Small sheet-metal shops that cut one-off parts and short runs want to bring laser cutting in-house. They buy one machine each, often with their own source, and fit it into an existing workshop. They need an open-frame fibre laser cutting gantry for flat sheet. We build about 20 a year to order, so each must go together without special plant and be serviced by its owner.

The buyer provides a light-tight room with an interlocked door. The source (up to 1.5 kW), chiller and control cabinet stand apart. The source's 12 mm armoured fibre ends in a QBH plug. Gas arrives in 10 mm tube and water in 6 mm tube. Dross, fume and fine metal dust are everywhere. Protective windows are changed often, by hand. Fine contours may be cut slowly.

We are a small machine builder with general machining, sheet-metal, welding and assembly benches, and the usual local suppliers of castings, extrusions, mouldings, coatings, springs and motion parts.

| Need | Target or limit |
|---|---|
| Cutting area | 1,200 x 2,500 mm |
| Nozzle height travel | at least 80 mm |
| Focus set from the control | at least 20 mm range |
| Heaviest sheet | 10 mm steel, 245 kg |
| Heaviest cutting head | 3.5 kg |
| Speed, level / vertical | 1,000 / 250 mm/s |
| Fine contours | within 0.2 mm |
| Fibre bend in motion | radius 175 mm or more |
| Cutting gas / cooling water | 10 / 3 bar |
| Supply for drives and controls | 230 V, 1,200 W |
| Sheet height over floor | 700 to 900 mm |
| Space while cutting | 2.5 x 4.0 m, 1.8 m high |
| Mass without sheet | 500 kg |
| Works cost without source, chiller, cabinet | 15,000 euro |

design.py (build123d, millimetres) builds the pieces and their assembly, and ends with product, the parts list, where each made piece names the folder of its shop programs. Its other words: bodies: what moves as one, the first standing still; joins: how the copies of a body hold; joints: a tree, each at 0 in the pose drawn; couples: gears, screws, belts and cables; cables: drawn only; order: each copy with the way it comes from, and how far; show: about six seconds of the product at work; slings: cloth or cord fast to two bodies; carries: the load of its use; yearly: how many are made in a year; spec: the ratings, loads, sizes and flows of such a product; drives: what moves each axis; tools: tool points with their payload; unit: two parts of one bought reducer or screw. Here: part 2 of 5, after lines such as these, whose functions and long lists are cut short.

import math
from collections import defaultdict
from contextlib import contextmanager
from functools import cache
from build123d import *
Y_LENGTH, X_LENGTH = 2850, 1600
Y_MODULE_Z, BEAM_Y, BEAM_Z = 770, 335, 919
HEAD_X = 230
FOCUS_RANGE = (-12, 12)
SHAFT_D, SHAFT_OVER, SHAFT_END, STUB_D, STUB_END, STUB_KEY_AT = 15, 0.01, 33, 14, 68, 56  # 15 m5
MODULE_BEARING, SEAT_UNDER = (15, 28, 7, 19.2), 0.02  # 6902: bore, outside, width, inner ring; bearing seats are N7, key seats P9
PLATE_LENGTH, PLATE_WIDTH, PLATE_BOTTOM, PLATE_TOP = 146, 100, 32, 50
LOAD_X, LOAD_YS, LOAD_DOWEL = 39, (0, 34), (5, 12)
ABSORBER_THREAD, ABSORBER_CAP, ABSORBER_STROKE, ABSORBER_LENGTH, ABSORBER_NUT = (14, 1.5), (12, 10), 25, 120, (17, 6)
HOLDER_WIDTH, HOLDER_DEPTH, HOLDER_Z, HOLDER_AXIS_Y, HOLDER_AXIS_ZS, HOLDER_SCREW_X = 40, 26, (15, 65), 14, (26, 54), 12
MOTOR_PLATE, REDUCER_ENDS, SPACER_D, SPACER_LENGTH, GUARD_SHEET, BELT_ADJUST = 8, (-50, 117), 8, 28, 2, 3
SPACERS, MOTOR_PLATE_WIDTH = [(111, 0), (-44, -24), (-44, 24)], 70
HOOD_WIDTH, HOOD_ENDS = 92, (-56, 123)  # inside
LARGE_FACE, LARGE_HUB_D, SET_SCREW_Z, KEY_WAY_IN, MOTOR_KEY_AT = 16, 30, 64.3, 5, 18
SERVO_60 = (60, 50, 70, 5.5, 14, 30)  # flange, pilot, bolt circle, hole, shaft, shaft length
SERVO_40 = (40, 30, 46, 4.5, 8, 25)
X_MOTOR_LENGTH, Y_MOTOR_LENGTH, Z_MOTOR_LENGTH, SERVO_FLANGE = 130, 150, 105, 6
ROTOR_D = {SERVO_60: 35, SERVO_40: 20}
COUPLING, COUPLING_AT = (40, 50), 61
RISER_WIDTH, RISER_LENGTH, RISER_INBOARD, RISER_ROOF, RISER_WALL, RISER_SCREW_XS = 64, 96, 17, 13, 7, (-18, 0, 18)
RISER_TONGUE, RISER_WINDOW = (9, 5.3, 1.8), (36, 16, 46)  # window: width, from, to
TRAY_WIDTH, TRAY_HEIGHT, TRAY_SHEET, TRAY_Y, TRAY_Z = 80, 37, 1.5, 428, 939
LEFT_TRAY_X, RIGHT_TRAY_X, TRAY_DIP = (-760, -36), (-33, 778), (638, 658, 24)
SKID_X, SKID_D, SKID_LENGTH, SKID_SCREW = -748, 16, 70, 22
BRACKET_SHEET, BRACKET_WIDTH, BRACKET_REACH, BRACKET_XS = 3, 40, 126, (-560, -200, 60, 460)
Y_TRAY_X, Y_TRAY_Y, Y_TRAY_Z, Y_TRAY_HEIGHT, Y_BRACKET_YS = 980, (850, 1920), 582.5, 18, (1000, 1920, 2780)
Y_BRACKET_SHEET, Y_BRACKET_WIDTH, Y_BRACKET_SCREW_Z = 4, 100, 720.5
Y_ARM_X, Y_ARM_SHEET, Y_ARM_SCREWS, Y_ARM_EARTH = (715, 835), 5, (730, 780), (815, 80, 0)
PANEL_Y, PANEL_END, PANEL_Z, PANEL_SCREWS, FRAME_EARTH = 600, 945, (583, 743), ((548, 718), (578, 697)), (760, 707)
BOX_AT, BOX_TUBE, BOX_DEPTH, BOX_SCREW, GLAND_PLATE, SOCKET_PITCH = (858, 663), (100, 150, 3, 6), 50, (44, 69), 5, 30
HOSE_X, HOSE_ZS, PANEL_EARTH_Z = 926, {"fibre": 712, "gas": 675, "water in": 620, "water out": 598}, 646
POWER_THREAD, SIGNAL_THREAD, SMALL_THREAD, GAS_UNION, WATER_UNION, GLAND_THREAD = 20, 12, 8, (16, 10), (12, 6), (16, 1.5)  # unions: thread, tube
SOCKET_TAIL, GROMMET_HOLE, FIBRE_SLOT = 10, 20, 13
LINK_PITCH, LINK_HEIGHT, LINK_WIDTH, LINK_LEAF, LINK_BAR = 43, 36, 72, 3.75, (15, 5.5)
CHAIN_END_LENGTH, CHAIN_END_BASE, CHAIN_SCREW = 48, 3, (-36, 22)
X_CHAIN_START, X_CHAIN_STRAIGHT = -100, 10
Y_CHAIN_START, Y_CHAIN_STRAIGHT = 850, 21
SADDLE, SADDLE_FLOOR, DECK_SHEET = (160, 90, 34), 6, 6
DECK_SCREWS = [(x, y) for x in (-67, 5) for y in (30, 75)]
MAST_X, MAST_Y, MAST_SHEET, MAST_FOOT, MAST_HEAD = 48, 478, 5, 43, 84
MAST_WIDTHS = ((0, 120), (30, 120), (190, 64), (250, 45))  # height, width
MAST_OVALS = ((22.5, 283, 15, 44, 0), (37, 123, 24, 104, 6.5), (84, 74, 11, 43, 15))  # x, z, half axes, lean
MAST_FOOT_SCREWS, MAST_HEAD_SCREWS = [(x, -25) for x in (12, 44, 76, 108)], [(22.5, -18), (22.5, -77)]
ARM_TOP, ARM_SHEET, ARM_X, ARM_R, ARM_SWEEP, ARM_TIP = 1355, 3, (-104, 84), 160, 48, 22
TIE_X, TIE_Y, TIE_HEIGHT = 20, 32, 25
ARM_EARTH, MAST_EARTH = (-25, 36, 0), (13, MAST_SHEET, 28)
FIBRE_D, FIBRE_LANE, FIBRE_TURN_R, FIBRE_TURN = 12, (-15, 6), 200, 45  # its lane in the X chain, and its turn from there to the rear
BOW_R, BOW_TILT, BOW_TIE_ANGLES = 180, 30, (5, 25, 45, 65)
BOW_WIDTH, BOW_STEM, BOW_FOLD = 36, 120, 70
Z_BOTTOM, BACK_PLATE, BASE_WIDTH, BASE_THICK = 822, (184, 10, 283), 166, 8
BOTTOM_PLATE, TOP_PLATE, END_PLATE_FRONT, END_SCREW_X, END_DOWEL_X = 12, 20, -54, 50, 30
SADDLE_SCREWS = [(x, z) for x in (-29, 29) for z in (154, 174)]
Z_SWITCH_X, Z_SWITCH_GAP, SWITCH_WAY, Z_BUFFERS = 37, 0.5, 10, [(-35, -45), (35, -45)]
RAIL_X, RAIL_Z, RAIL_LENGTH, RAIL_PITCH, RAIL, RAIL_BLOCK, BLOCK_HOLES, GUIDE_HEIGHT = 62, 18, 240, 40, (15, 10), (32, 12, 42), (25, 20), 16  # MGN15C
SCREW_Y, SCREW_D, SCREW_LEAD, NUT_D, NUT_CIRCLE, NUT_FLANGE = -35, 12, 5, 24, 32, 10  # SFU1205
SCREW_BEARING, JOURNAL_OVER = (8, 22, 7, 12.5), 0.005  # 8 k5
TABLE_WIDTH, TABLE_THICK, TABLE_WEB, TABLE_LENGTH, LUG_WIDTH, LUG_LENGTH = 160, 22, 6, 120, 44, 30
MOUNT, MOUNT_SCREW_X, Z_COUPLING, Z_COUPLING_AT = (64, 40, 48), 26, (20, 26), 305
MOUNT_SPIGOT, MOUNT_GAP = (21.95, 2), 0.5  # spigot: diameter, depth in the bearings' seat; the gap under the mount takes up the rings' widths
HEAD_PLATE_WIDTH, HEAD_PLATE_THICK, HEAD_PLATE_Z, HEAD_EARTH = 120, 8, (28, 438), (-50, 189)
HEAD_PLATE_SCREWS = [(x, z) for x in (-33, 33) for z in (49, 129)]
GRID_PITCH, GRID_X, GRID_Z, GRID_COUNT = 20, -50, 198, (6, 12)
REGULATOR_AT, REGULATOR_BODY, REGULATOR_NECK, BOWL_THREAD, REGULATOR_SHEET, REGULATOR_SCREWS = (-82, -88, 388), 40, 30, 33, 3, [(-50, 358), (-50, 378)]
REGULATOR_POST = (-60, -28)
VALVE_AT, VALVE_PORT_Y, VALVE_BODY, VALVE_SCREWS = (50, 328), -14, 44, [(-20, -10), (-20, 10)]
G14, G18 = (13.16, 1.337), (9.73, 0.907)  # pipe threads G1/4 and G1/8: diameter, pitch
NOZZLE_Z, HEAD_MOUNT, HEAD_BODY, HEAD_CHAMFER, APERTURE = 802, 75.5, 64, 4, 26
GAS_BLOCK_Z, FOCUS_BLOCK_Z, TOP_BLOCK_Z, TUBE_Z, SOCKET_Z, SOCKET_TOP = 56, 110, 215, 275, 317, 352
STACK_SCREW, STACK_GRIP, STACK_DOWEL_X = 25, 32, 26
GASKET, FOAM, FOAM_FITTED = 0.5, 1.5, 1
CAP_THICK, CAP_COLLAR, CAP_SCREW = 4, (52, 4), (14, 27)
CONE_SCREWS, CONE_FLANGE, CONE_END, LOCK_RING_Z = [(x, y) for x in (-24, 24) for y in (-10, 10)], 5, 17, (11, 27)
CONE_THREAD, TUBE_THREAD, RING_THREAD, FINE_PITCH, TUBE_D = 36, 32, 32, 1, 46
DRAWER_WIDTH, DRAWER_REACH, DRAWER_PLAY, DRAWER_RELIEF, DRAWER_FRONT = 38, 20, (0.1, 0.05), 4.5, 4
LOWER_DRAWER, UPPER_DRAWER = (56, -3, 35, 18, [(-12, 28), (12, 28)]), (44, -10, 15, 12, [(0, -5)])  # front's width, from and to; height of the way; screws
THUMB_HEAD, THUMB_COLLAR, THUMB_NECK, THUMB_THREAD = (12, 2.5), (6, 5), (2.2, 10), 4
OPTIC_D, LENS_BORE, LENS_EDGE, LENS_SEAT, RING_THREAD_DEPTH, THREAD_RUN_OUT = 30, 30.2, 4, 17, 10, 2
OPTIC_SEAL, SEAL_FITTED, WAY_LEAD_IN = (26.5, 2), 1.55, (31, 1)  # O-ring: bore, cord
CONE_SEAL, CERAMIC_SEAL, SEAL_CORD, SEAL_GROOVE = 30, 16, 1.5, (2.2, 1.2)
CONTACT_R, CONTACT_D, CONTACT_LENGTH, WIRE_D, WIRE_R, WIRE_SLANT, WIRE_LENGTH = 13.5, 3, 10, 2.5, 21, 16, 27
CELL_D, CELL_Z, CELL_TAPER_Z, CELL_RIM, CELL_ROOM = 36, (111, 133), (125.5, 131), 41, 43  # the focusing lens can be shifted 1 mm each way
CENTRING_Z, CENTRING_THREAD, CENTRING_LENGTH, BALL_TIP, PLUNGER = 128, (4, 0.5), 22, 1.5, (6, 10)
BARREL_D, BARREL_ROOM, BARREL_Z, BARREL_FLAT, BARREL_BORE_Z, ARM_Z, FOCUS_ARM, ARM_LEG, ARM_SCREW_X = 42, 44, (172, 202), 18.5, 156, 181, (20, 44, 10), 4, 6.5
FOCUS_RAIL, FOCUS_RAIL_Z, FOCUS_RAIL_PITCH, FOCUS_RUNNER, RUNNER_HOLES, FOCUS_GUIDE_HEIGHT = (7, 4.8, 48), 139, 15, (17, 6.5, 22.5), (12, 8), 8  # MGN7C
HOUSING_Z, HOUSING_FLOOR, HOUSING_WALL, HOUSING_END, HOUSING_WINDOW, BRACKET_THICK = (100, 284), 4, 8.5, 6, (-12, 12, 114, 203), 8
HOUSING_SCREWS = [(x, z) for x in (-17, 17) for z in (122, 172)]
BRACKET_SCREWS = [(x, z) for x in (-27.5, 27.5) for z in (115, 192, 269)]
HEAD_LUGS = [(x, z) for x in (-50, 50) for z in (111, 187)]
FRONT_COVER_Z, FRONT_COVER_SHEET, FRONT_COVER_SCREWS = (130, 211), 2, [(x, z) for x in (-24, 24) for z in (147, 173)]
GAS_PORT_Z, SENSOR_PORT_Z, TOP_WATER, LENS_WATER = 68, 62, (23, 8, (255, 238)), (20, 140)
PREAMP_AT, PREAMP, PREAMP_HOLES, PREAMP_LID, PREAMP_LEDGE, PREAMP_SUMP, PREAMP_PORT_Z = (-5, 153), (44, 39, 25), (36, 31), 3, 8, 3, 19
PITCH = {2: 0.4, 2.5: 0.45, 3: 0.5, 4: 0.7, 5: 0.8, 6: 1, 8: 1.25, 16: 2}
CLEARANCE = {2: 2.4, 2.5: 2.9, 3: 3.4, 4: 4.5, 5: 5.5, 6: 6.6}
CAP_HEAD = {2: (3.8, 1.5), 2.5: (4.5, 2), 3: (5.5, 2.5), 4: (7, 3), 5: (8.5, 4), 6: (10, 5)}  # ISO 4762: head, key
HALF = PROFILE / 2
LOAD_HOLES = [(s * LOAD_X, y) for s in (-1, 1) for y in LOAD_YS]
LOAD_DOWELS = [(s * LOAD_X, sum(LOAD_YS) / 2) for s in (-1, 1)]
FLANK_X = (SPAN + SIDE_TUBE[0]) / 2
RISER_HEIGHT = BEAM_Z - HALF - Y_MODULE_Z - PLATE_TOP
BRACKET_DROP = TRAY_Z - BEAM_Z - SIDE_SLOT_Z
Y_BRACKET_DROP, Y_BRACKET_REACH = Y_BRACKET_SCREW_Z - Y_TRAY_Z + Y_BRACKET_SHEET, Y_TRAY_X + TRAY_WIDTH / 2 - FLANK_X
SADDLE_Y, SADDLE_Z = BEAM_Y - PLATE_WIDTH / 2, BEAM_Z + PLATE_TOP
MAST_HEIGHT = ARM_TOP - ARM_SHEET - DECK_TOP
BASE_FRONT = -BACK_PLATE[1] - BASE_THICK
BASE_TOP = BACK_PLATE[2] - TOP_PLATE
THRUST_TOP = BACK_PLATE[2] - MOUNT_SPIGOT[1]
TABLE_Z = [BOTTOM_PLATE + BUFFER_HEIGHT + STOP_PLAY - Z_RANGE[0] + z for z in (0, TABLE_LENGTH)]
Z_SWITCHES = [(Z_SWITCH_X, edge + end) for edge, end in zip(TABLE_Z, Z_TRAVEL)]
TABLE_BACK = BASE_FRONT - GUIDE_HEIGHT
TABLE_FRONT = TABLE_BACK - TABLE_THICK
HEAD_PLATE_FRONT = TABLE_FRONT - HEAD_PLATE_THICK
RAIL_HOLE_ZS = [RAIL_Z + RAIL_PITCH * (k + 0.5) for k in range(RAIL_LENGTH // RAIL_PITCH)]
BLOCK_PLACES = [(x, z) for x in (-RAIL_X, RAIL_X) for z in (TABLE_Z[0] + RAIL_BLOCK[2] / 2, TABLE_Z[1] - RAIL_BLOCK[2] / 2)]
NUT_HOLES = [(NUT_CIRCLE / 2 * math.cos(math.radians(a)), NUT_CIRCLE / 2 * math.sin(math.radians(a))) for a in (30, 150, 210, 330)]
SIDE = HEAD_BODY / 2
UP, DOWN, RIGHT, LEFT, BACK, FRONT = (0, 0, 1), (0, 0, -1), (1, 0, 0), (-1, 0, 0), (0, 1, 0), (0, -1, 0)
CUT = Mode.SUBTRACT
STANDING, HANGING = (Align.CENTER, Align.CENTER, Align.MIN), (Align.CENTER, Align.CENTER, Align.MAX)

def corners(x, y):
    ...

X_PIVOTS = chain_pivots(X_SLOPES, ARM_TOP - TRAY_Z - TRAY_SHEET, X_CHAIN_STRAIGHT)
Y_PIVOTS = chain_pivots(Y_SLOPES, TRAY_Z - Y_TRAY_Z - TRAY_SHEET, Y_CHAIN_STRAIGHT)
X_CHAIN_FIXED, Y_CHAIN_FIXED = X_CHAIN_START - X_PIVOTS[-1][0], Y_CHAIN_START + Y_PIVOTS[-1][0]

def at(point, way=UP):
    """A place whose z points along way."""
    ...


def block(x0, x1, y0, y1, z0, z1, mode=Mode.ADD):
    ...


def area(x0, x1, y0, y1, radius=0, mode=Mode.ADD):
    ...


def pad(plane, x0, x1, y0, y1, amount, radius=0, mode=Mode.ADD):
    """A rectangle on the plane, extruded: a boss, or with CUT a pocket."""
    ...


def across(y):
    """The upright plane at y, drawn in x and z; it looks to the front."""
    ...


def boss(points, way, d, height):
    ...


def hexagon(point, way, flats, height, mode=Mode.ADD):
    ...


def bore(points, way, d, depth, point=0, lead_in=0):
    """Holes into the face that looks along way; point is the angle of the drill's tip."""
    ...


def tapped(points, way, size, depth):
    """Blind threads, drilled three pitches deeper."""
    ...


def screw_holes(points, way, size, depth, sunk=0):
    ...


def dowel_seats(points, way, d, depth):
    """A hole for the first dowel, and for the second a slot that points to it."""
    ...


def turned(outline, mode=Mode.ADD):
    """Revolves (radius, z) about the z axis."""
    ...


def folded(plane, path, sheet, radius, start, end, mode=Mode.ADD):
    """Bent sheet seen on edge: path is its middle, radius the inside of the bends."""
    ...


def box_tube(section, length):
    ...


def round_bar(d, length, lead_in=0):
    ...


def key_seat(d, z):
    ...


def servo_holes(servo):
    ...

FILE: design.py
def make_belt_hood():
    """Closes the Y reduction at the rear corner; z = 0 is its inner face"""
    t, (x0, x1), y = GUARD_SHEET, HOOD_ENDS, HOOD_WIDTH / 2
    edge, relief = -SPACER_LENGTH - MOTOR_PLATE, 2 * t
    with BuildPart() as hood:
        folded(Plane.YZ, [(-y - t / 2, edge), (-y - t / 2, t / 2), (y + t / 2, t / 2), (y + t / 2, edge)], t, t, x0 + relief, x1 - relief)
        folded(Plane.XZ, [(x0 - t / 2, edge), (x0 - t / 2, t / 2), (x1 + t / 2, t / 2), (x1 + t / 2, edge)], t, t, relief - y, y - relief)
        screw_holes([(*p, t) for p in SPACERS], UP, 4, t)
    return hood.part


def make_guard_spacer():
    with BuildPart() as spacer:
        Cylinder(SPACER_D / 2, SPACER_LENGTH, align=STANDING)
        screw_holes([(0, 0, SPACER_LENGTH)], UP, 4, SPACER_LENGTH)
    return spacer.part


def servo_stator(servo, length):
    """Flange at z = 0, shaft toward +z, power and encoder outlets toward +x."""
    size, pilot, _, hole, shaft_d, _ = servo
    half = size / 2
    with BuildPart() as stator:
        pad(Plane.XY, -half, half, -half, half, -SERVO_FLANGE, 3)
        with BuildSketch(Plane.XY.offset(-SERVO_FLANGE)):
            Rectangle(size, size)
            with Locations(*corners(half, half)):
                RectangleRounded(2 * (half - servo_holes(servo)[-1][0] + hole), 2 * (half - servo_holes(servo)[-1][0] + hole), hole, mode=CUT)
        extrude(amount=SERVO_FLANGE + 24 - length)
        boss([(0, 0, 24 - length)], DOWN, size - 4, 24)
        boss([(0, 0, 0)], UP, pilot, 2.5)
        for z in (12 - length, 40 - length):
            block(half - 6, half + 10, -8, 8, z - 8, z + 8)
        bore([(*p, 0) for p in servo_holes(servo)], UP, hole, SERVO_FLANGE)
        bore([(0, 0, 2.5)], UP, shaft_d + 0.1, 15)
        bore([(0, 0, -9.95)], UP, ROTOR_D[servo] + 0.1, length / 2 + 0.1)
    return stator.part


def servo_rotor(servo, length):
    with BuildPart() as rotor:
        boss([(0, 0, -10)], UP, servo[4], servo[5] + 10)
        boss([(0, 0, -10)], DOWN, ROTOR_D[servo], length / 2)
        if servo == SERVO_60:
            key_seat(servo[4], MOTOR_KEY_AT)
    return rotor.part


def make_y_motor():
    return servo_stator(SERVO_60, Y_MOTOR_LENGTH)


def make_y_motor_rotor():
    return servo_rotor(SERVO_60, Y_MOTOR_LENGTH)


def make_x_motor():
    return servo_stator(SERVO_60, X_MOTOR_LENGTH)


def make_x_motor_rotor():
    return servo_rotor(SERVO_60, X_MOTOR_LENGTH)


def make_z_motor():
    return servo_stator(SERVO_40, Z_MOTOR_LENGTH)


def make_z_motor_rotor():
    return servo_rotor(SERVO_40, Z_MOTOR_LENGTH)


def coupling_screws(size):
    """Where the heads of a clamp coupling's two screws bear."""
    d, length = size
    return [(0.32 * d, d / 10, s * 0.3 * length) for s in (-1, 1)]


def clamp_coupling(size, bores, screw):
    d, length = size
    with BuildPart() as coupling:
        Cylinder(d / 2, length)
        for end, shaft_d in zip((-1, 1), bores):
            bore([(0, 0, end * length / 2)], (0, 0, end), shaft_d, length / 2)
        block(0, d, -d / 40, d / 40, -length, length, CUT)
        seats = coupling_screws(size)
        bore(seats, FRONT, CAP_HEAD[screw][0] + 0.5, d)
        bore(seats, BACK, CLEARANCE[screw], d / 10)
        bore(seats, BACK, screw, d)
    return coupling.part


def make_shaft_coupling():
    return clamp_coupling(COUPLING, (STUB_D, STUB_D), 5)


def make_z_coupling():
    return clamp_coupling(Z_COUPLING, (6, SERVO_40[4]), 2.5)


# ---------------------------------------------------------------- bridge, trays and chains
RISER_SCREWS, RISER_DOWELS = ([(RISER_INBOARD - y, x) for x, y in holes] for holes in (LOAD_HOLES, LOAD_DOWELS))


def make_riser():
    """Two tongues key it into the beam's lower slot. It is hollow, and a key reaches the beam's screws through a window in its outer flank"""
    x, y, (length, width, height), (window, z0, z1) = RISER_WIDTH / 2, RISER_LENGTH / 2, RISER_TONGUE, RISER_WINDOW
    with BuildPart() as riser:
        pad(Plane.XY, -x, x, -y, y, RISER_HEIGHT, 1.5)
        for s in (-1, 1):
            block(s * (x - length), s * x, -width / 2, width / 2, RISER_HEIGHT, RISER_HEIGHT + height)
        pad(Plane.XY, RISER_WALL - x, x - RISER_WALL, -HALF, HALF, RISER_HEIGHT - RISER_ROOF, 8.5, CUT)
        pad(Plane.YZ.offset(x), -window / 2, window / 2, z0, z1, -RISER_WALL, 6.5, CUT)
        screw_holes([(i, 0, RISER_HEIGHT) for i in RISER_SCREW_XS], UP, 5, RISER_ROOF)
        screw_holes([(*p, RISER_HEIGHT) for p in RISER_SCREWS], UP, 6, RISER_HEIGHT, sunk=12)
        dowel_seats([(*p, 0) for p in RISER_DOWELS], DOWN, LOAD_DOWEL[0], LOAD_DOWEL[1] / 2)
    return riser.part


def shelf_bracket(t, drop, reach, width):
    """Origin where the shelf's top meets the face that it is screwed to."""
    with BuildPart() as bracket:
        folded(Plane.YZ, [(t / 2, -drop - 9), (t / 2, -t / 2), (reach, -t / 2)], t, t, -width / 2, width / 2)
        screw_holes([(0, 0, -drop)], FRONT, 5, t)
    return bracket.part


def make_tray_bracket():
    return shelf_bracket(BRACKET_SHEET, BRACKET_DROP, BRACKET_REACH, BRACKET_WIDTH)


def make_y_tray_bracket():
    """Hangs the Y chain's tray below the side tube"""
    return shelf_bracket(Y_BRACKET_SHEET, Y_BRACKET_DROP, Y_BRACKET_REACH, Y_BRACKET_WIDTH)


def channel(start, end, height):
    t, y = TRAY_SHEET, (TRAY_WIDTH - TRAY_SHEET) / 2
    folded(Plane.YZ, [(-y, height), (-y, t / 2), (y, t / 2), (y, height)], t, t, start, end)


def make_left_chain_tray():
    with BuildPart() as tray:
        channel(*LEFT_TRAY_X, TRAY_HEIGHT)
        screw_holes([(X_CHAIN_FIXED - CHAIN_SCREW[0], s * CHAIN_SCREW[1], 0) for s in (-1, 1)], DOWN, 5, TRAY_SHEET)
        screw_holes([(SKID_X, s * SKID_SCREW, 0) for s in (-1, 1)], DOWN, 5, TRAY_SHEET)
    return tray.part


SKID_HOLES = [(s * SKID_SCREW, 0, -SKID_D / 2) for s in (-1, 1)]


def make_chain_skid():
    """Lifts the chain's lower run over the X motor at the left end of the travel"""
    with BuildPart() as skid:
        add(round_bar(SKID_D, SKID_LENGTH))
        bore(SKID_HOLES, DOWN, 5, 10)
        bore(SKID_HOLES, DOWN, 5 - PITCH[5], 12.5, point=118)
    return skid.part


def make_right_chain_tray():
    """Its walls dip at the right, where the cables come in from the Y chain."""
    x0, x1, low = TRAY_DIP
    with BuildPart() as tray:
        channel(*RIGHT_TRAY_X, TRAY_HEIGHT)
        with BuildSketch(Plane.XZ):
            Polygon((x0, TRAY_HEIGHT), (x1, low), (RIGHT_TRAY_X[1], low), (RIGHT_TRAY_X[1], TRAY_HEIGHT), align=None)
        extrude(amount=TRAY_WIDTH, both=True, mode=CUT)
    return tray.part


def make_y_chain_tray():
    with BuildPart() as tray:
        channel(*Y_TRAY_Y, Y_TRAY_HEIGHT)
        screw_holes([(Y_CHAIN_FIXED + CHAIN_SCREW[0], s * CHAIN_SCREW[1], 0) for s in (-1, 1)], DOWN, 5, TRAY_SHEET)
    return tray.part


def make_y_chain_arm():
    """Origin on the beam's rear face at the height of the tray's underside."""
    t, (x0, x1), y0 = Y_ARM_SHEET, Y_ARM_X, BEAM_Y + HALF
    end, near, far = Y_CHAIN_START - y0, Y_TRAY_X - TRAY_WIDTH / 2, Y_TRAY_X + TRAY_WIDTH / 2
    with BuildPart() as arm:
        with BuildSketch(Plane.XY.offset(-t)):
            Polygon((x0, 2 * t), (x1 - 2 * t, 2 * t), (x1 - 2 * t, 190), (far, end - 70), (far, end), (near, end), (x0, 150), align=None)
        extrude(amount=t)
        folded(Plane.YZ, [(t / 2, -BRACKET_DROP - 13), (t / 2, -t / 2), (30, -t / 2)], t, t, x0, X_LENGTH / 2 - 5)
        folded(Plane.XZ, [(x1 - 30, -t / 2), (x1 - t / 2, -t / 2), (x1 - t / 2, 48)], t, t, -180, -60)
        screw_holes([(x, 0, -BRACKET_DROP) for x in Y_ARM_SCREWS], FRONT, 5, t)
        bore([Y_ARM_EARTH], UP, 5, t)
        screw_holes([(Y_TRAY_X + s * CHAIN_SCREW[1], end + CHAIN_SCREW[0], 0) for s in (-1, 1)], UP, 5, t)
    return arm.part


# The sockets by rows: lead, piece and thread. No plug fits a socket of another kind, or the power socket of another axis.
SOCKET_ROWS = [[(f"{axis} power", f"{axis} power socket", POWER_THREAD), (f"{axis} encoder", "Encoder socket", SIGNAL_THREAD), (f"{axis} switch", "Switch socket", SIGNAL_THREAD)] for axis in "ZXY"]
SOCKET_ROWS.insert(2, [("focus", "Focus socket", SIGNAL_THREAD), ("valve", "Valve socket", SIGNAL_THREAD), ("sensor", "Small socket", SMALL_THREAD)])
SOCKETS = [socket for row in SOCKET_ROWS for socket in row]
BOX_GRID = [(column * SOCKET_PITCH, row * SOCKET_PITCH) for row in (1.5, 0.5, -0.5, -1.5) for column in (-1, 0, 1)]
UNIONS = [("gas", "Gas union", GAS_UNION[0]), ("water in", "Water union", WATER_UNION[0]), ("water out", "Water union", WATER_UNION[0])]
PORTS = {lead: (BOX_AT[0] + x, PANEL_Y, BOX_AT[1] + z) for (lead, _, _), (x, z) in zip(SOCKETS, BOX_GRID)} | {lead: (HOSE_X, PANEL_Y, z) for lead, z in HOSE_ZS.items()}
PANEL_BACK = PANEL_Y + BRACKET_SHEET
PANEL_EARTH, BOX_THREADS = (HOSE_X, PANEL_BACK, PANEL_EARTH_Z), [(BOX_AT[0] + x, PANEL_BACK, BOX_AT[1] + z) for x, z in corners(*BOX_SCREW)]


def make_connector_panel():
    t, (x, _, z) = BRACKET_SHEET, PORTS["fibre"]
    with BuildPart() as panel:
        folded(Plane.XY, [(FLANK_X + t / 2, PANEL_SCREWS[0][0] - 12), (FLANK_X + t / 2, PANEL_Y + t / 2), (PANEL_END, PANEL_Y + t / 2)], t, t, *PANEL_Z)
        screw_holes([(FLANK_X, *p) for p in PANEL_SCREWS], LEFT, 5, t)
        bore([PANEL_EARTH], BACK, 5, t)
        bore(BOX_THREADS, BACK, 4, t)
        for lead, _, d in SOCKETS + UNIONS:
            bore([PORTS[lead]], FRONT, d, t)
        bore([PORTS["fibre"]], FRONT, GROMMET_HOLE, t)
        pad(across(PANEL_BACK), x - FIBRE_SLOT / 2, x + FIBRE_SLOT / 2, z, PANEL_Z[1], t, mode=CUT)  # the fibre is laid in from above: its plug passes no hole
    return panel.part


def make_panel_box():
    with BuildPart() as tube:
        box_tube(BOX_TUBE, BOX_DEPTH)
    return tube.part


def make_gland_plate():
    """Closes the panel's box; each lead leaves through a gland behind its socket"""
    width, height, _, radius = BOX_TUBE
    with BuildPart() as plate:
        pad(Plane.XY, -width / 2, width / 2, -height / 2, height / 2, GLAND_PLATE, radius)
        bore([(*p, 0) for p in BOX_GRID], DOWN, GLAND_THREAD[0], GLAND_PLATE)
        screw_holes([(*p, 0) for p in corners(*BOX_SCREW)], DOWN, 4, GLAND_PLATE)
    return plate.part


@cache
def chain_link():
    """Pivots at x = 0 and one pitch on. Each cheek laps outside the link before and inside the next; the stop lugs in the laps, which set the least radius, are left off"""
    r, w, t, horn = LINK_HEIGHT / 2, LINK_WIDTH / 2, LINK_LEAF, 7
    with BuildPart() as link:
        for eye, other, y in ((0, LINK_PITCH, w), (LINK_PITCH, 0, w - t)):
            with BuildSketch() as leaf:
                area(eye, horn if eye else LINK_PITCH - horn, -r, r)
                with Locations((eye, 0)):
                    Circle(r)
                    Circle(3, mode=CUT)
                with Locations((other, 0)):
                    Circle(r + 0.4, mode=CUT)
            for plane in (across(y), across(t - y)):
                extrude(plane * leaf.sketch, t, dir=FRONT)
        for z in (-r, r - LINK_BAR[1]):
            block((LINK_PITCH - LINK_BAR[0]) / 2, (LINK_PITCH + LINK_BAR[0]) / 2, 2 * t - w, w - 2 * t, z, z + LINK_BAR[1])
    return link.part


@cache
def pivot_cap():
    with BuildPart() as cap:
        turned([(0, 1.2), (4.5, 1.2), (5.8, 0), (3, 0), (3, -2 * LINK_LEAF), (2, -2 * LINK_LEAF), (2, 0), (0, 0)])
    return cap.part


def chain(pivots):
    return [Pos(x, 0, z) * Rot(0, -slope, 0) * chain_link() for x, z, slope in pivots[:-1]]


def pivot_caps(pivots):
    """The buttons that snap through the cheeks and hold the links together."""
    return [at((x, s * LINK_WIDTH / 2, z), (0, s, 0)) * pivot_cap() for x, z, _ in pivots for s in (-1, 1)]


def make_x_cable_chain():
    return Compound(chain(X_PIVOTS))


def make_x_chain_caps():
    return Compound(pivot_caps(X_PIVOTS))


def make_y_cable_chain():
    return Compound(chain(Y_PIVOTS))


def make_y_chain_caps():
    return Compound(pivot_caps(Y_PIVOTS))


def chain_end(w):
    """Its cheeks, w from the middle, lap the chain's last leaves."""
    r = LINK_HEIGHT / 2
    with BuildPart() as end:
        with BuildSketch() as cheek:
            Circle(r - 2)
            area(-CHAIN_END_LENGTH, 0, -r, r - 2)
            Circle(3, mode=CUT)
        for y in (w, LINK_LEAF - w):
            extrude(across(y) * cheek.sketch, LINK_LEAF, dir=FRONT)
        block(-CHAIN_END_LENGTH, -12, -w, w, -r, CHAIN_END_BASE - r)
        screw_holes([(CHAIN_SCREW[0], s * CHAIN_SCREW[1], -r) for s in (-1, 1)], DOWN, 5, CHAIN_END_BASE)
    return end.part


def make_chain_end():
    return chain_end(LINK_WIDTH / 2 - LINK_LEAF)


def make_outer_chain_end():
    return chain_end(LINK_WIDTH / 2)


# ---------------------------------------------------------------- X carriage and mast
SADDLE_HOLES, SADDLE_DOWELS = ([(x, PLATE_WIDTH / 2 - y) for x, y in holes] for holes in (LOAD_HOLES, LOAD_DOWELS))


def make_saddle():
    """Origin at the bottom of its front face."""
    width, depth, height = SADDLE
    with BuildPart() as saddle:
        pad(Plane.XY, -width / 2, width / 2, 0, depth, height, 2)
        pad(Plane.XY.offset(height), -30, -4, 24, depth - 8, SADDLE_FLOOR - height, 8.5, CUT)
        pad(Plane.XY.offset(height), 14, width / 2 - 8, 62, depth - 7, SADDLE_FLOOR - height, 8.5, CUT)
        screw_holes([(*p, height) for p in SADDLE_HOLES], UP, 6, height, sunk=12)
        dowel_seats([(*p, 0) for p in SADDLE_DOWELS], DOWN, LOAD_DOWEL[0], LOAD_DOWEL[1] / 2)
        tapped([(*p, height) for p in DECK_SCREWS], UP, 5, 12)
        tapped([(x, 0, z + Z_BOTTOM - SADDLE_Z) for x, z in SADDLE_SCREWS], FRONT, 6, 14)
    return saddle.part


MAST_ON_DECK = [(MAST_X - HEAD_X + x, MAST_Y - SADDLE_Y + y) for x, y in MAST_FOOT_SCREWS]


def make_mast_deck():
    """Reaches from the saddle over the chain's lower run."""
    rear, left = MAST_Y - SADDLE_Y + MAST_SHEET + 3, MAST_X - HEAD_X
    with BuildPart() as deck:
        with BuildSketch() as outline:
            Polygon((-98, 2), (20, 2), (20, 90), (-50, rear), (left, rear), (left, rear - MAST_FOOT - 8), (-98, rear - MAST_FOOT - 8), align=None)
            fillet(outline.vertices(), 4)
            with Locations((-83, 97)), GridLocations(0, 18, 1, 4):
                SlotOverall(14, 6, mode=CUT)
        extrude(amount=DECK_SHEET)
        screw_holes([(*p, 0) for p in DECK_SCREWS], DOWN, 5, DECK_SHEET)
        bore([(*p, 0) for p in MAST_ON_DECK], DOWN, 5, DECK_SHEET)
    return deck.part


def make_mast():
    t = MAST_SHEET
    with BuildPart() as mast:
        folded(Plane.YZ, [(-MAST_FOOT, t / 2), (t / 2, t / 2), (t / 2, MAST_HEIGHT - t / 2), (-MAST_HEAD, MAST_HEIGHT - t / 2)], t, t, 0, MAST_WIDTHS[0][1])
        with BuildSketch(across(t)):
            Polygon((0, 0), *[(x, z) for z, x in MAST_WIDTHS], (MAST_WIDTHS[-1][1], MAST_HEIGHT), (0, MAST_HEIGHT), align=None)
            for x, z, a, b, lean in MAST_OVALS:
                with Locations((x, z)):
                    Ellipse(a, b, rotation=lean, mode=CUT)
        extrude(amount=MAST_HEAD + t, mode=Mode.INTERSECT)
        screw_holes([(*p, 0) for p in MAST_FOOT_SCREWS], DOWN, 5, t)
        screw_holes([(*p, MAST_HEIGHT) for p in MAST_HEAD_SCREWS], UP, 5, t)
        bore([MAST_EARTH], BACK, 5, t)
    return mast.part


ARM_END = Pos(ARM_X[1], 0, ARM_R) * Rot(0, -ARM_SWEEP, 0) * Pos(ARM_TIP, 0, -ARM_R)
ARM_TIES = [Pos(TIE_X, 0, 0), ARM_END * Pos(-ARM_TIP / 2, 0, 0)]


def fibre_turn(radius, angle):
    """From a place on the fibre, x along it, to the end of a bend; a positive one goes to the left."""
    centre = math.copysign(radius, angle)
    return Pos(0, centre, 0) * Rot(0, 0, angle) * Pos(0, -centre, 0)


FIBRE_OUT = Pos(X_CHAIN_START, -FIBRE_LANE[0], LINK_HEIGHT / 2 + FIBRE_LANE[1])
BOW_START = FIBRE_OUT * fibre_turn(FIBRE_TURN_R, FIBRE_TURN)
BOW_SLOPE = BOW_START * Rot(-BOW_TILT, 0, 0)
BOW_TIES = [BOW_SLOPE * fibre_turn(BOW_R, -angle) * Pos(0, 0, -FIBRE_D / 2) for angle in BOW_TIE_ANGLES]


def fibre_bow():
    """A stem on the arm's rear edge with a bow folded up from it. It leads the fibre far enough behind the head for a wide arch"""
    t, tilt, height = ARM_SHEET, math.radians(BOW_TILT), BOW_START.position.Z
    level, under = BOW_START * Pos(0, 0, -height), (FIBRE_D + t) / 2
    seat = (under * -math.sin(tilt), height - under * math.cos(tilt))
    fold = seat[0] + (seat[1] + t / 2) / math.tan(tilt)
    edge = fold + t + BOW_WIDTH
    pad(Plane(level), -BOW_STEM, BOW_FOLD, fold + t, edge, -t, t)
    folded(Plane(level * Location(Plane.YZ)), [(edge - t, -t / 2), (fold, -t / 2), seat], t, t, 0, BOW_FOLD)
    with BuildSketch(Plane(BOW_SLOPE).offset(-FIBRE_D / 2)) as bow:
        with BuildLine(mode=Mode.PRIVATE):
            middle = CenterArc((0, -BOW_R), BOW_R, 90 - BOW_TIE_ANGLES[-1], BOW_TIE_ANGLES[-1] - BOW_TIE_ANGLES[0])
        SlotArc(middle, BOW_WIDTH)
    extrude(bow.sketch, -t, dir=Plane(BOW_SLOPE).z_dir)
    with Locations(*[place * Pos(0, s * (FIBRE_D / 2 + 1), 0) for place in BOW_TIES for s in (-1, 1)]):
        Cylinder(CLEARANCE[5] / 2, 3 * t, mode=CUT)  # for the fibre's ties

def make_cable_arm():
    """Origin on its top face, over the middle of the tray."""
    t, half = ARM_SHEET, TRAY_WIDTH / 2 + 4
    with BuildPart() as arm:
        with BuildSketch(Plane.XZ):
            with BuildLine():
                run = Line((ARM_X[0], -t / 2), (ARM_X[1], -t / 2))
                sweep_up = JernArc(run @ 1, run % 1, ARM_R + t / 2, ARM_SWEEP)
                Line(sweep_up @ 1, sweep_up @ 1 + (sweep_up % 1) * ARM_TIP)
            trace(line_width=t)
        extrude(amount=half, both=True)
        fibre_bow()
        screw_holes([(X_CHAIN_START - CHAIN_SCREW[0], s * CHAIN_SCREW[1], 0) for s in (-1, 1)], UP, 5, t)
        screw_holes([(MAST_X + x, MAST_Y + y - TRAY_Y, 0) for x, y in MAST_HEAD_SCREWS], UP, 5, t)
        bore([ARM_EARTH], UP, 5, t)
        with Locations(*[place * Pos(0, s * TIE_Y, 0) for place in ARM_TIES for s in (-1, 1)]):
            Cylinder(CLEARANCE[5] / 2, 3 * t, mode=CUT)  # for cable ties
    return arm.part


def tie_band(half, height, radius):
    """Through two holes of the arm and round what lies on it."""
    with BuildPart() as band:
        with BuildSketch(Plane.YZ):
            for grow, mode in ((1.2, Mode.ADD), (0, CUT)):
                with BuildSketch(mode=Mode.PRIVATE) as loop:
                    area(-half - grow, half + grow, -ARM_SHEET - grow, height + grow)
                    fillet(loop.vertices().group_by(Axis.Y)[-1], radius + grow)
                    fillet(loop.vertices().group_by(Axis.Y)[0], 1 + grow)
                add(loop.sketch, mode=mode)
        extrude(amount=1.8, both=True)
    return band.part


def make_cable_tie():
    return tie_band(TIE_Y - 1, TIE_HEIGHT, 12)


def make_fibre_tie():
    return tie_band(FIBRE_D / 2, FIBRE_D, FIBRE_D / 2 - 0.5)


# ---------------------------------------------------------------- Z slide
END_PLATE_ZS = (BOTTOM_PLATE / 2, BASE_TOP + TOP_PLATE / 2)
BLOCK_SCREWS = [(x + i, z + j) for x, z in BLOCK_PLACES for i, j in corners(BLOCK_HOLES[0] / 2, BLOCK_HOLES[1] / 2)]
Z_MOTOR_HOLES = servo_holes(SERVO_40)[1:3]
HOLDER_SCREWS = [(s * HOLDER_SCREW_X, sum(HOLDER_Z) / 2) for s in (-1, 1)]


def make_z_back_plate():
    width, thick, height = BACK_PLATE
    with BuildPart() as plate:
        pad(across(0), -width / 2, width / 2, 0, height, thick, 3)
        screw_holes([(x, 0, z) for x, z in SADDLE_SCREWS], BACK, 6, thick)
        screw_holes([(s * END_SCREW_X, 0, z) for s in (-1, 1) for z in END_PLATE_ZS], BACK, 5, thick)
        bore([(END_DOWEL_X, 0, z) for z in END_PLATE_ZS], BACK, 4, thick)
        bore([(x, 0, z) for x, z in Z_SWITCHES], BACK, SWITCH_WAY, thick)
        bore([(x, 0, z) for x, z in HOLDER_SCREWS], BACK, 6, thick)
    return plate.part


def make_absorber_holder():
    """Behind the slide and under the beam; its two shock absorbers meet the risers"""
    with BuildPart() as holder:
        pad(across(HOLDER_DEPTH), -HOLDER_WIDTH / 2, HOLDER_WIDTH / 2, *HOLDER_Z, HOLDER_DEPTH, 2)
        bore([(HOLDER_WIDTH / 2, HOLDER_AXIS_Y, z) for z in HOLDER_AXIS_ZS], RIGHT, ABSORBER_THREAD[0], HOLDER_WIDTH)
        screw_holes([(x, 0, z) for x, z in HOLDER_SCREWS], FRONT, 6, HOLDER_DEPTH)
    return holder.part


def make_z_base():
    with BuildPart() as base:
        block(-BASE_WIDTH / 2, BASE_WIDTH / 2, BASE_FRONT, -BACK_PLATE[1], BOTTOM_PLATE, BASE_TOP)
        screw_holes([(x, BASE_FRONT, z) for x, z in SADDLE_SCREWS], FRONT, 6, BASE_THICK)
        bore([(s * RAIL_X, BASE_FRONT, z) for s in (-1, 1) for z in RAIL_HOLE_ZS], FRONT, 3, BASE_THICK)
        bore([(x, BASE_FRONT, z) for x, z in Z_SWITCHES], FRONT, 8, BASE_THICK)
    return base.part


def end_plate(thick, seat, inner_face):
    """Either end of the slide, z from 0 to thick, with the bearings' seat open at the top."""
    back = -BACK_PLATE[1]
    with BuildSketch() as outline:
        area(-BASE_WIDTH / 2, BASE_WIDTH / 2, END_PLATE_FRONT, back)
        fillet(outline.vertices().group_by(Axis.Y)[0], 5)
    extrude(outline.sketch, thick)
    bore([(0, SCREW_Y, thick)], UP, SCREW_BEARING[1] - SEAT_UNDER, seat, lead_in=0.5)
    bore([(0, SCREW_Y, thick)], UP, 18, thick)
    tapped([(s * END_SCREW_X, back, thick / 2) for s in (-1, 1)], BACK, 5, 12)
    bore([(END_DOWEL_X, back, thick / 2)], BACK, 4, 8, point=140)
    tapped([(*p, thick if inner_face == UP else 0) for p in Z_BUFFERS], inner_face, 3, 7)


def make_z_bottom_plate():
    with BuildPart() as plate:
        end_plate(BOTTOM_PLATE, SCREW_BEARING[2] + 1, UP)  # this bearing finds its own height
    return plate.part


def make_z_top_plate():
    with BuildPart() as plate:
        end_plate(TOP_PLATE, 2 * SCREW_BEARING[2] + MOUNT_SPIGOT[1], DOWN)
        tapped([(s * MOUNT_SCREW_X, SCREW_Y, TOP_PLATE) for s in (-1, 1)], UP, 4, 11)
    return plate.part


def make_z_motor_mount():
    """Its spigot centres the motor on the screw and clamps the bearings' outer rings, with its foot clear of the plate; a window at the back reaches the coupling."""
    width, depth, height = MOUNT
    with BuildPart() as mount:
        pad(Plane.XY.offset(MOUNT_GAP), -width / 2, width / 2, -depth / 2, depth / 2, height - MOUNT_GAP, 3)
        boss([(0, 0, MOUNT_GAP)], DOWN, MOUNT_SPIGOT[0], MOUNT_GAP + MOUNT_SPIGOT[1])
        bore([(0, 0, height)], UP, SERVO_40[1], 3, lead_in=0.5)
        bore([(0, 0, height)], UP, 25, height - 3)
        bore([(0, 0, height)], UP, 18, height + MOUNT_SPIGOT[1])
        pad(across(depth / 2), -10, 10, 8, 36, depth / 2, 4.5, CUT)
        screw_holes([(s * MOUNT_SCREW_X, 0, height) for s in (-1, 1)], UP, 4, height, sunk=height - 10)
        tapped([(*p, height) for p in Z_MOTOR_HOLES], UP, 4, 8)
    return mount.part


def make_z_rail():
    with BuildPart() as rail:
        block(-RAIL[0] / 2, RAIL[0] / 2, -RAIL[1], 0, RAIL_Z, RAIL_Z + RAIL_LENGTH)
        bore([(s * RAIL[0] / 2, -7, RAIL_Z) for s in (-1, 1)], DOWN, 2.4, RAIL_LENGTH)
        screw_holes([(0, -RAIL[1], z) for z in RAIL_HOLE_ZS], FRONT, 3, RAIL[1], sunk=4.5)
    return rail.part


BLOCK_THREADS = [(x, -GUIDE_HEIGHT, z) for x, z in corners(BLOCK_HOLES[0] / 2, BLOCK_HOLES[1] / 2)]


def make_z_rail_block():
    width, height, length = RAIL_BLOCK
    with BuildPart() as runner:
        block(-width / 2, width / 2, -GUIDE_HEIGHT, height - GUIDE_HEIGHT, -length / 2, length / 2)
        block(-RAIL[0] / 2 - 0.02, RAIL[0] / 2 + 0.02, -RAIL[1] - 0.02, 0, -length, length, CUT)
        boss([(s * RAIL[0] / 2, -7, -length / 2) for s in (-1, 1)], UP, 2.36, length)
        bore(BLOCK_THREADS, FRONT, 3, 4.5)
    return runner.part


def make_ball_screw():
    """Bought with its ends ground; the ball track is left off"""
    seat, top, r = THRUST_TOP - 2 * SCREW_BEARING[2], THRUST_TOP, (SCREW_BEARING[0] + JOURNAL_OVER) / 2
    with BuildPart() as screw:
        turned([(0, 4.5), (r - 0.5, 4.5), (r, 5), (r, BOTTOM_PLATE), (SCREW_D / 2, BOTTOM_PLATE), (SCREW_D / 2, seat), (r, seat), (r, top - 0.5), (4, top), (4, top + 7), (3, top + 7), (3, Z_COUPLING_AT - 1), (0, Z_COUPLING_AT - 1)])
    return screw.part


def make_ball_nut():
    with BuildPart() as nut:
        with BuildSketch():
            Circle(20)
            Rectangle(40, 30, mode=Mode.INTERSECT)
        extrude(amount=NUT_FLANGE)
        boss([(0, 0, 0)], DOWN, NUT_D - 0.04, LUG_LENGTH)
        bore([(0, 0, NUT_FLANGE)], UP, SCREW_D + 0.06, LUG_LENGTH + NUT_FLANGE)
        screw_holes([(*p, NUT_FLANGE) for p in NUT_HOLES], UP, 4, NUT_FLANGE)
    return nut.part


def make_z_table():
    z0, z1 = TABLE_Z
    with BuildPart() as table:
        pad(across(TABLE_BACK), -TABLE_WIDTH / 2, TABLE_WIDTH / 2, z0, z1, TABLE_THICK, 2)
        pad(across(TABLE_BACK), -LUG_WIDTH / 2, LUG_WIDTH / 2, z0 - 20, z1 - LUG_LENGTH, TABLE_THICK - TABLE_WEB, 8.5, CUT)
        block(-LUG_WIDTH / 2, LUG_WIDTH / 2, TABLE_BACK, BASE_FRONT - 1, z1 - LUG_LENGTH, z1)
        bore([(0, SCREW_Y, z1)], UP, NUT_D, LUG_LENGTH + 2, lead_in=0.5)
        tapped([(x, SCREW_Y + y, z1) for x, y in NUT_HOLES], UP, 4, 11)
        screw_holes([(x, TABLE_FRONT, z) for x, z in BLOCK_SCREWS], FRONT, 3, TABLE_THICK, sunk=TABLE_THICK - 8.5)
        tapped([(x, TABLE_FRONT, z) for x, z in HEAD_PLATE_SCREWS], FRONT, 5, 12)
    return table.part


def make_head_plate():
    """The grid of threads takes gas parts and cable clips."""
    grid = [(GRID_X + i * GRID_PITCH, HEAD_PLATE_FRONT, GRID_Z + j * GRID_PITCH) for i in range(GRID_COUNT[0]) for j in range(GRID_COUNT[1])]
    with BuildPart() as plate:
        pad(across(TABLE_FRONT), -HEAD_PLATE_WIDTH / 2, HEAD_PLATE_WIDTH / 2, *HEAD_PLATE_Z, HEAD_PLATE_THICK, 4)
        screw_holes([(x, HEAD_PLATE_FRONT, z) for x, z in HEAD_PLATE_SCREWS], FRONT, 5, HEAD_PLATE_THICK, sunk=5.2)
        bore([(x, HEAD_PLATE_FRONT, z + NOZZLE_Z - Z_BOTTOM) for x, z in HEAD_LUGS], FRONT, 6, HEAD_PLATE_THICK)
        bore(grid, FRONT, 4, HEAD_PLATE_THICK)
        bore([(HEAD_EARTH[0], HEAD_PLATE_FRONT, HEAD_EARTH[1])], FRONT, 5, HEAD_PLATE_THICK)
    return plate.part


# ---------------------------------------------------------------- gas parts
def make_regulator_bracket():
    (x, y, z), t = REGULATOR_AT, REGULATOR_SHEET
    shelf, back = z + REGULATOR_BODY / 2, HEAD_PLATE_FRONT
    with BuildPart() as bracket:
        block(x - 22, REGULATOR_POST[1], y - 22, back - 2 * t, shelf, shelf + t)
        block(x - 22, REGULATOR_POST[0] - 4, y - 22, y + 22, shelf, shelf + t)
        folded(Plane.YZ, [(back - t / 2, REGULATOR_SCREWS[0][1] - 8), (back - t / 2, shelf + t / 2), (y, shelf + t / 2)], t, t, *REGULATOR_POST)
        bore([(x, y, shelf)], DOWN, REGULATOR_NECK + 0.5, t)
        screw_holes([(i, back, k) for i, k in REGULATOR_SCREWS], BACK, 4, t)
    return bracket.part


def make_regulator():
    half = REGULATOR_BODY / 2
    with BuildPart() as body:
        pad(Plane.XY.offset(-half), -half, half, -half, half, REGULATOR_BODY, 7)
        turned([(0, half), (REGULATOR_NECK / 2, half), (REGULATOR_NECK / 2, half + 12), (12, half + 12), (12, half + 15), (14.5, half + 15), (13.5, half + 41), (11, half + 43), (0, half + 43)])
        for s in (-1, 1):
            bore([(s * half, 0, 0)], (s, 0, 0), G14[0], 10)
        bore([(half, 0, 0)], RIGHT, 8, REGULATOR_BODY)
        bore([(0, -half, -5)], FRONT, G18[0], 8)
        bore([(0, 0, -half)], DOWN, BOWL_THREAD, 6)
    return body.part


def make_regulator_nut():
    with BuildPart() as nut:
        Cylinder(21.5, 8, align=STANDING)
        with PolarLocations(22.5, 16):
            Cylinder(2, 8, align=STANDING, mode=CUT)
        bore([(0, 0, 8)], UP, REGULATOR_NECK, 8)
    return nut.part


def make_filter_bowl():
    with BuildPart() as bowl:
        turned([(BOWL_THREAD / 2, 5), (BOWL_THREAD / 2, 0), (18.5, 0), (18.5, -12), (17, -13), (17, -48), (11, -57), (4, -58), (4, -68), (0, -68), (0, -55), (10, -54), (14, -47), (14, 5)])
        with Locations((0, 0, -12)), PolarLocations(17, 10):
            Box(3, 3, 34, align=HANGING)
    return bowl.part


def make_gauge():
    with BuildPart() as case:
        turned([(0, -7), (G18[0] / 2, -7), (G18[0] / 2, 0), (7, 0), (7, 4), (19, 4), (21.5, 7), (21.5, 23), (20, 23), (20, 19), (1.5, 19), (1.5, 22), (0, 22)])
        block(-0.8, 0.8, -6, 15, 21, 22)
    return case.part


def make_gauge_dial():
    with BuildPart() as dial:
        turned([(1.5, 19), (20, 19), (20, 20), (1.5, 20)])
        with Locations((0, 0, 20)), PolarLocations(17, 11, start_angle=-45, angular_range=270, endpoint=140):
            Box(3.5, 0.7, 0.6, mode=CUT)
    return dial.part


def make_gas_valve():
    with BuildPart() as valve:
        block(-27, 10, -3, 0, -18, 18)
        pad(Plane.XY.offset(-VALVE_BODY / 2), -12, 12, -26, -2, VALVE_BODY, 2)
        boss([(4, -26, -4)], FRONT, 37, 34)
        hexagon((4, -60, -4), FRONT, 10, 4)
        for s in (-1, 1):
            bore([(0, VALVE_PORT_Y, s * VALVE_BODY / 2)], (0, 0, s), G14[0], 10)
        bore([(0, VALVE_PORT_Y, VALVE_BODY / 2)], UP, 6, VALVE_BODY)
        screw_holes([(x, 0, z) for x, z in VALVE_SCREWS], BACK, 4, 3)
    return valve.part


def make_gas_fitting():
    with BuildPart() as fitting:
        hexagon((0, 0, 0), UP, 17, 9)
        turned([(0, -8), (G14[0] / 2, -8), (G14[0] / 2, 9), (8, 9), (8, 17), (6.5, 17), (6.5, 19), (8.5, 19), (8.5, 21), (0, 21)])
        bore([(0, 0, 21)], UP, 10, 14)
        bore([(0, 0, 21)], UP, 8, 29)
    return fitting.part


def elbow(thread_d, thread_length, body, reach, rise, tube, passage):
    """Its thread points to -z, its outlet to +x."""
    with BuildPart() as fitting:
        boss([(0, 0, 0)], DOWN, thread_d, thread_length)
        pad(Plane.XY, -body / 2, body / 2, -body / 2, body / 2, reach + body / 2, body / 6)
        boss([(0, 0, reach)], RIGHT, body - 1, rise)
        bore([(rise, 0, reach)], RIGHT, tube, rise / 2)
        bore([(rise, 0, reach)], RIGHT, passage, rise + passage / 2 + 0.3)
        bore([(0, 0, -thread_length)], DOWN, passage - 0.2, thread_length + reach)
    return fitting.part


GAS_ELBOW, WATER_ELBOW, SENSOR_ELBOW = (G18[0], 7, 20, 18, 34, 10, 6), (5, 4, 10, 9, 18, 6, 2.6), (5, 5, 11, 14, 16, 3, 1.2)


def make_gas_elbow():
    return elbow(*GAS_ELBOW)


def make_water_elbow():
    return elbow(*WATER_ELBOW)


def make_sensor_socket():
    return elbow(*SENSOR_ELBOW)


# ---------------------------------------------------------------- cutting head
@cache
def head_outline():
    with BuildSketch(mode=Mode.PRIVATE) as outline:
        Rectangle(HEAD_BODY, HEAD_BODY)
        chamfer(outline.vertices().group_by(Axis.Y)[0], HEAD_CHAMFER)
    return outline.sketch


def head_block(z0, z1):
    with BuildSketch(Plane.XY.offset(z0)) as outline:
        add(head_outline())
    extrude(outline.sketch, z1 - z0)
    bore([(0, 0, z1)], UP, APERTURE, z1 - z0)


def stack_dowels(z, way):
    bore([(s * STACK_DOWEL_X, 0, z) for s in (-1, 1)], way, 3, 6, point=140)


def drawer_way(z, amount):
    """Its floor has lead-ins, so that the window's seal slides in uncut."""
    pad(Plane.XY.offset(z), -DRAWER_WIDTH / 2, DRAWER_WIDTH / 2, -HEAD_BODY, DRAWER_REACH, amount, 6.5, CUT)
    (width, ramp), floor, way = WAY_LEAD_IN, z + amount, UP if amount < 0 else DOWN
    bore([(0, 0, floor)], way, APERTURE, 1, lead_in=0.4)
    with BuildSketch(Plane.YZ.offset(-width / 2)) as wedge:
        Polygon((-SIDE, floor), (ramp - SIDE, floor), (-SIDE, floor - ramp * way[2]), align=None)
    extrude(wedge.sketch, width, dir=RIGHT, mode=CUT)
    with Locations(*[at((s * width / 2, -SIDE - 0.5, floor), way) for s in (-1, 1)]):
        Cone(0, ramp + 0.5, ramp + 0.5, align=HANGING, mode=CUT)


def seal_groove(d, z, way):
    inner, outer, floor = d / 2, d / 2 + SEAL_GROOVE[0], z - SEAL_GROOVE[1] * way[2]
    turned([(inner, z), (outer, z), (outer, floor), (inner, floor)], CUT)


def lens_seat(z, way):
    """Thread for the lens ring, its run-out and the seat of a 30 mm lens."""
    bore([(0, 0, z)], way, RING_THREAD, RING_THREAD_DEPTH)
    bore([(0, 0, z)], way, RING_THREAD - FINE_PITCH, RING_THREAD_DEPTH + THREAD_RUN_OUT)
    bore([(0, 0, z)], way, LENS_BORE, LENS_SEAT)


def thumb_screw_holes(points):
    """Free for the screw's neck, and then tapped."""
    free = THUMB_NECK[1] - DRAWER_FRONT - FOAM_FITTED
    tapped(points, FRONT, 3, free + THUMB_THREAD + 1)
    screw_holes(points, FRONT, 3, free)


LOWER_DRAWER_Z, UPPER_DRAWER_Z = FOCUS_BLOCK_Z - LOWER_DRAWER[3], TOP_BLOCK_Z + UPPER_DRAWER[3]


def make_gas_block():
    z0, z1 = GAS_BLOCK_Z, FOCUS_BLOCK_Z - GASKET
    with BuildPart() as housing:
        head_block(z0, z1)
        drawer_way(z1, LOWER_DRAWER_Z - z1)
        stack_dowels(z1, UP)
        screw_holes([(*p, z0) for p in corners(STACK_SCREW, STACK_SCREW)], DOWN, 4, z1 - z0, sunk=FOCUS_BLOCK_Z - STACK_GRIP - z0)
        tapped([(*p, z0) for p in CONE_SCREWS], DOWN, 3, 6)
        seal_groove(CONE_SEAL, z0, DOWN)
        bore([(SIDE, 0, GAS_PORT_Z)], RIGHT, G18[0], 9)
        bore([(SIDE, 0, GAS_PORT_Z)], RIGHT, 8.8, SIDE)
        bore([(-SIDE, 0, SENSOR_PORT_Z)], LEFT, 5, 6)  # the sensor's socket, and the way of its wire outside the seal
        bore([(-SIDE, 0, SENSOR_PORT_Z)], LEFT, 5 - PITCH[5], SIDE - WIRE_R + 2.5, point=140)
        bore([(-WIRE_R, 0, z0)], DOWN, CLEARANCE[3], SENSOR_PORT_Z - z0)
    return housing.part


ARM_SLOT = (-FOCUS_ARM[0] / 2 - 1, FOCUS_ARM[0] / 2 + 1, ARM_Z + FOCUS_RANGE[0] - 8, ARM_Z + FOCUS_RANGE[1] + 8)
PREAMP_SCREWS = corners(PREAMP_HOLES[0] / 2, PREAMP_HOLES[1] / 2)
FOCUS_RAIL_HOLE_ZS = [FOCUS_RAIL_Z - 2 + k * FOCUS_RAIL_PITCH for k in (-1, 0, 1)]
CENTRING_WAYS = [(s * math.sqrt(0.5), -math.sqrt(0.5), 0) for s in (-1, 1)]
CHAMFER_R = (HEAD_BODY - HEAD_CHAMFER) / math.sqrt(2)
CENTRING_HOLES = [(Vector(way) * CHAMFER_R + (0, 0, CENTRING_Z), way) for way in CENTRING_WAYS]


def make_focus_block():
    """The lens barrel hangs clear in its bore. The two screws in the front chamfers centre the beam in the nozzle."""
    z0, z1 = FOCUS_BLOCK_Z, TOP_BLOCK_Z
    with BuildPart() as housing:
        head_block(z0, z1)
        bore([(0, 0, z1)], UP, BARREL_ROOM, z1 - BARREL_BORE_Z, lead_in=0.5)
        bore([(0, 0, z0)], DOWN, CELL_ROOM, CELL_Z[1] - z0, lead_in=0.5)
        for mouth, way in CENTRING_HOLES:
            bore([mouth], way, CENTRING_THREAD[0], CHAMFER_R - CELL_D / 2)
        bore([(0, SIDE, CENTRING_Z)], BACK, PLUNGER[0], SIDE / 2)
        pad(across(SIDE), *ARM_SLOT, SIDE / 2, 4.5, CUT)
        for z, way in ((z0, DOWN), (z1, UP)):
            tapped([(*p, z) for p in corners(STACK_SCREW, STACK_SCREW)], way, 4, 9)
            stack_dowels(z, way)
        tapped([(x, SIDE, z) for x, z in HOUSING_SCREWS], BACK, 4, 9)
        tapped([(0, SIDE, z) for z in FOCUS_RAIL_HOLE_ZS], BACK, 2, 5)
        tapped([(x, -SIDE, z) for x, z in FRONT_COVER_SCREWS], FRONT, 3, 5)
        thumb_screw_holes([(x, -SIDE, LOWER_DRAWER_Z + z) for x, z in LOWER_DRAWER[4]])
        tapped([(-SIDE, PREAMP_AT[0] + y, PREAMP_AT[1] + z) for z, y in PREAMP_SCREWS], LEFT, 3, 8)
        for s in (-1, 1):  # cooling water across, behind the focusing lens
            bore([(s * SIDE, *LENS_WATER)], (s, 0, 0), 5, 6)
        bore([(SIDE, *LENS_WATER)], RIGHT, 5 - PITCH[5], HEAD_BODY)
    return housing.part


def make_top_block():
    z0, z1 = TOP_BLOCK_Z + GASKET, TUBE_Z
    x, y, ports = TOP_WATER
    with BuildPart() as housing:
        head_block(z0, z1)
        drawer_way(z0, UPPER_DRAWER_Z - z0)
        stack_dowels(z0, DOWN)
        screw_holes([(*p, z1) for p in corners(STACK_SCREW, STACK_SCREW)], UP, 4, z1 - z0, sunk=z1 - TOP_BLOCK_Z - STACK_GRIP)
        bore([(0, 0, z1)], UP, TUBE_THREAD, 11)
        bore([(0, 0, z1)], UP, TUBE_THREAD - FINE_PITCH, 13)
        tapped([(*p, z1) for p in corners(*CAP_SCREW)], UP, 3, 8)
        thumb_screw_holes([(i, -SIDE, UPPER_DRAWER_Z - z) for i, z in UPPER_DRAWER[4]])
        bore([(x, y, z1)], UP, 5, 7)  # cooling water: two ports and a plugged drilling between them
        bore([(x, y, z1)], UP, 5 - PITCH[5], z1 - ports[1] + 3, point=140)
        bore([(SIDE, y, z) for z in ports], RIGHT, 5, 5)
        bore([(SIDE, y, z) for z in ports], RIGHT, 5 - PITCH[5], SIDE - x + 2.5, point=140)
    return housing.part


def make_top_cap():
    """Covers the top block's screws and its water plug."""
    top = CAP_THICK + CAP_COLLAR[1]
    with BuildPart() as cap:
        extrude(head_outline(), CAP_THICK)
        boss([(0, 0, CAP_THICK)], UP, *CAP_COLLAR)
        bore([(0, 0, top)], UP, TUBE_D + 0.5, top)
        screw_holes([(*p, CAP_THICK) for p in corners(*CAP_SCREW)], UP, 3, CAP_THICK)
    return cap.part


def make_block_gasket():
    """Open at the drawer's way, which the drawer's own gasket closes."""
    with BuildPart() as gasket:
        with BuildSketch():
            add(head_outline())
            area(-DRAWER_WIDTH / 2, DRAWER_WIDTH / 2, -HEAD_BODY, DRAWER_REACH, 6.5, CUT)
            Circle(BARREL_ROOM / 2, mode=CUT)
            with Locations(*corners(STACK_SCREW, STACK_SCREW)):
                Circle(CLEARANCE[4] / 2, mode=CUT)
            with Locations((-STACK_DOWEL_X, 0), (STACK_DOWEL_X, 0)):
                Circle(CLEARANCE[3] / 2, mode=CUT)
        extrude(amount=GASKET)
    return gasket.part


def frame_gasket(outside, inside, holes, size, thick):
    """outside and inside are (x0, x1, y0, y1, radius)."""
    with BuildPart() as gasket:
        with BuildSketch():
            area(*outside)
            area(*inside, mode=CUT)
            with Locations(*holes):
                Circle(CLEARANCE[size] / 2, mode=CUT)
        extrude(amount=thick)
    return gasket.part


HOUSING_ROOM = (HOUSING_WALL - SIDE, SIDE - HOUSING_WALL, HOUSING_Z[0] + HOUSING_END, HOUSING_Z[1] - HOUSING_END)


def make_housing_gasket():
    return frame_gasket((-SIDE, SIDE, FOCUS_BLOCK_Z, TOP_BLOCK_Z), (*HOUSING_WINDOW, 4.5), HOUSING_SCREWS, 4, GASKET)


def make_bracket_gasket():
    return frame_gasket((-SIDE, SIDE, *HOUSING_Z, 3), (*HOUSING_ROOM, 6.5), BRACKET_SCREWS, 4, GASKET)


def drawer_gasket(sizes):
    width, z0, z1, height, screws_at = sizes
    return frame_gasket((-width / 2, width / 2, z0, z1), (-DRAWER_WIDTH / 2, DRAWER_WIDTH / 2, 0, height), screws_at, 3, FOAM)


def make_lower_drawer_gasket():
    return drawer_gasket(LOWER_DRAWER)


def make_upper_drawer_gasket():
    return drawer_gasket(UPPER_DRAWER)


DRAWER_FACE = -SIDE - FOAM_FITTED


def drawer(sizes):
    """z = 0 is the floor of its way. Its nose stops on the way's end, with the foam behind its front squeezed by a third; the front's threads keep the thumb screws."""
    width, z0, z1, height, screws_at = sizes
    half = DRAWER_WIDTH / 2 - 0.1
    with BuildSketch(Plane.XY.offset(DRAWER_PLAY[0])) as outline:
        area(-half, half, DRAWER_FACE, DRAWER_REACH)
        fillet(outline.vertices().group_by(Axis.Y)[-1], 7)
        with Locations(*[(s * half, DRAWER_FACE + DRAWER_RELIEF) for s in (-1, 1)]):
            Circle(DRAWER_RELIEF, mode=CUT)
    extrude(outline.sketch, height - sum(DRAWER_PLAY))
    block(-width / 2, width / 2, DRAWER_FACE - DRAWER_FRONT, DRAWER_FACE, z0, z1)
    bore([(0, 0, 0)], DOWN, APERTURE, height)
    bore([(x, DRAWER_FACE, z) for x, z in screws_at], BACK, 3, DRAWER_FRONT)
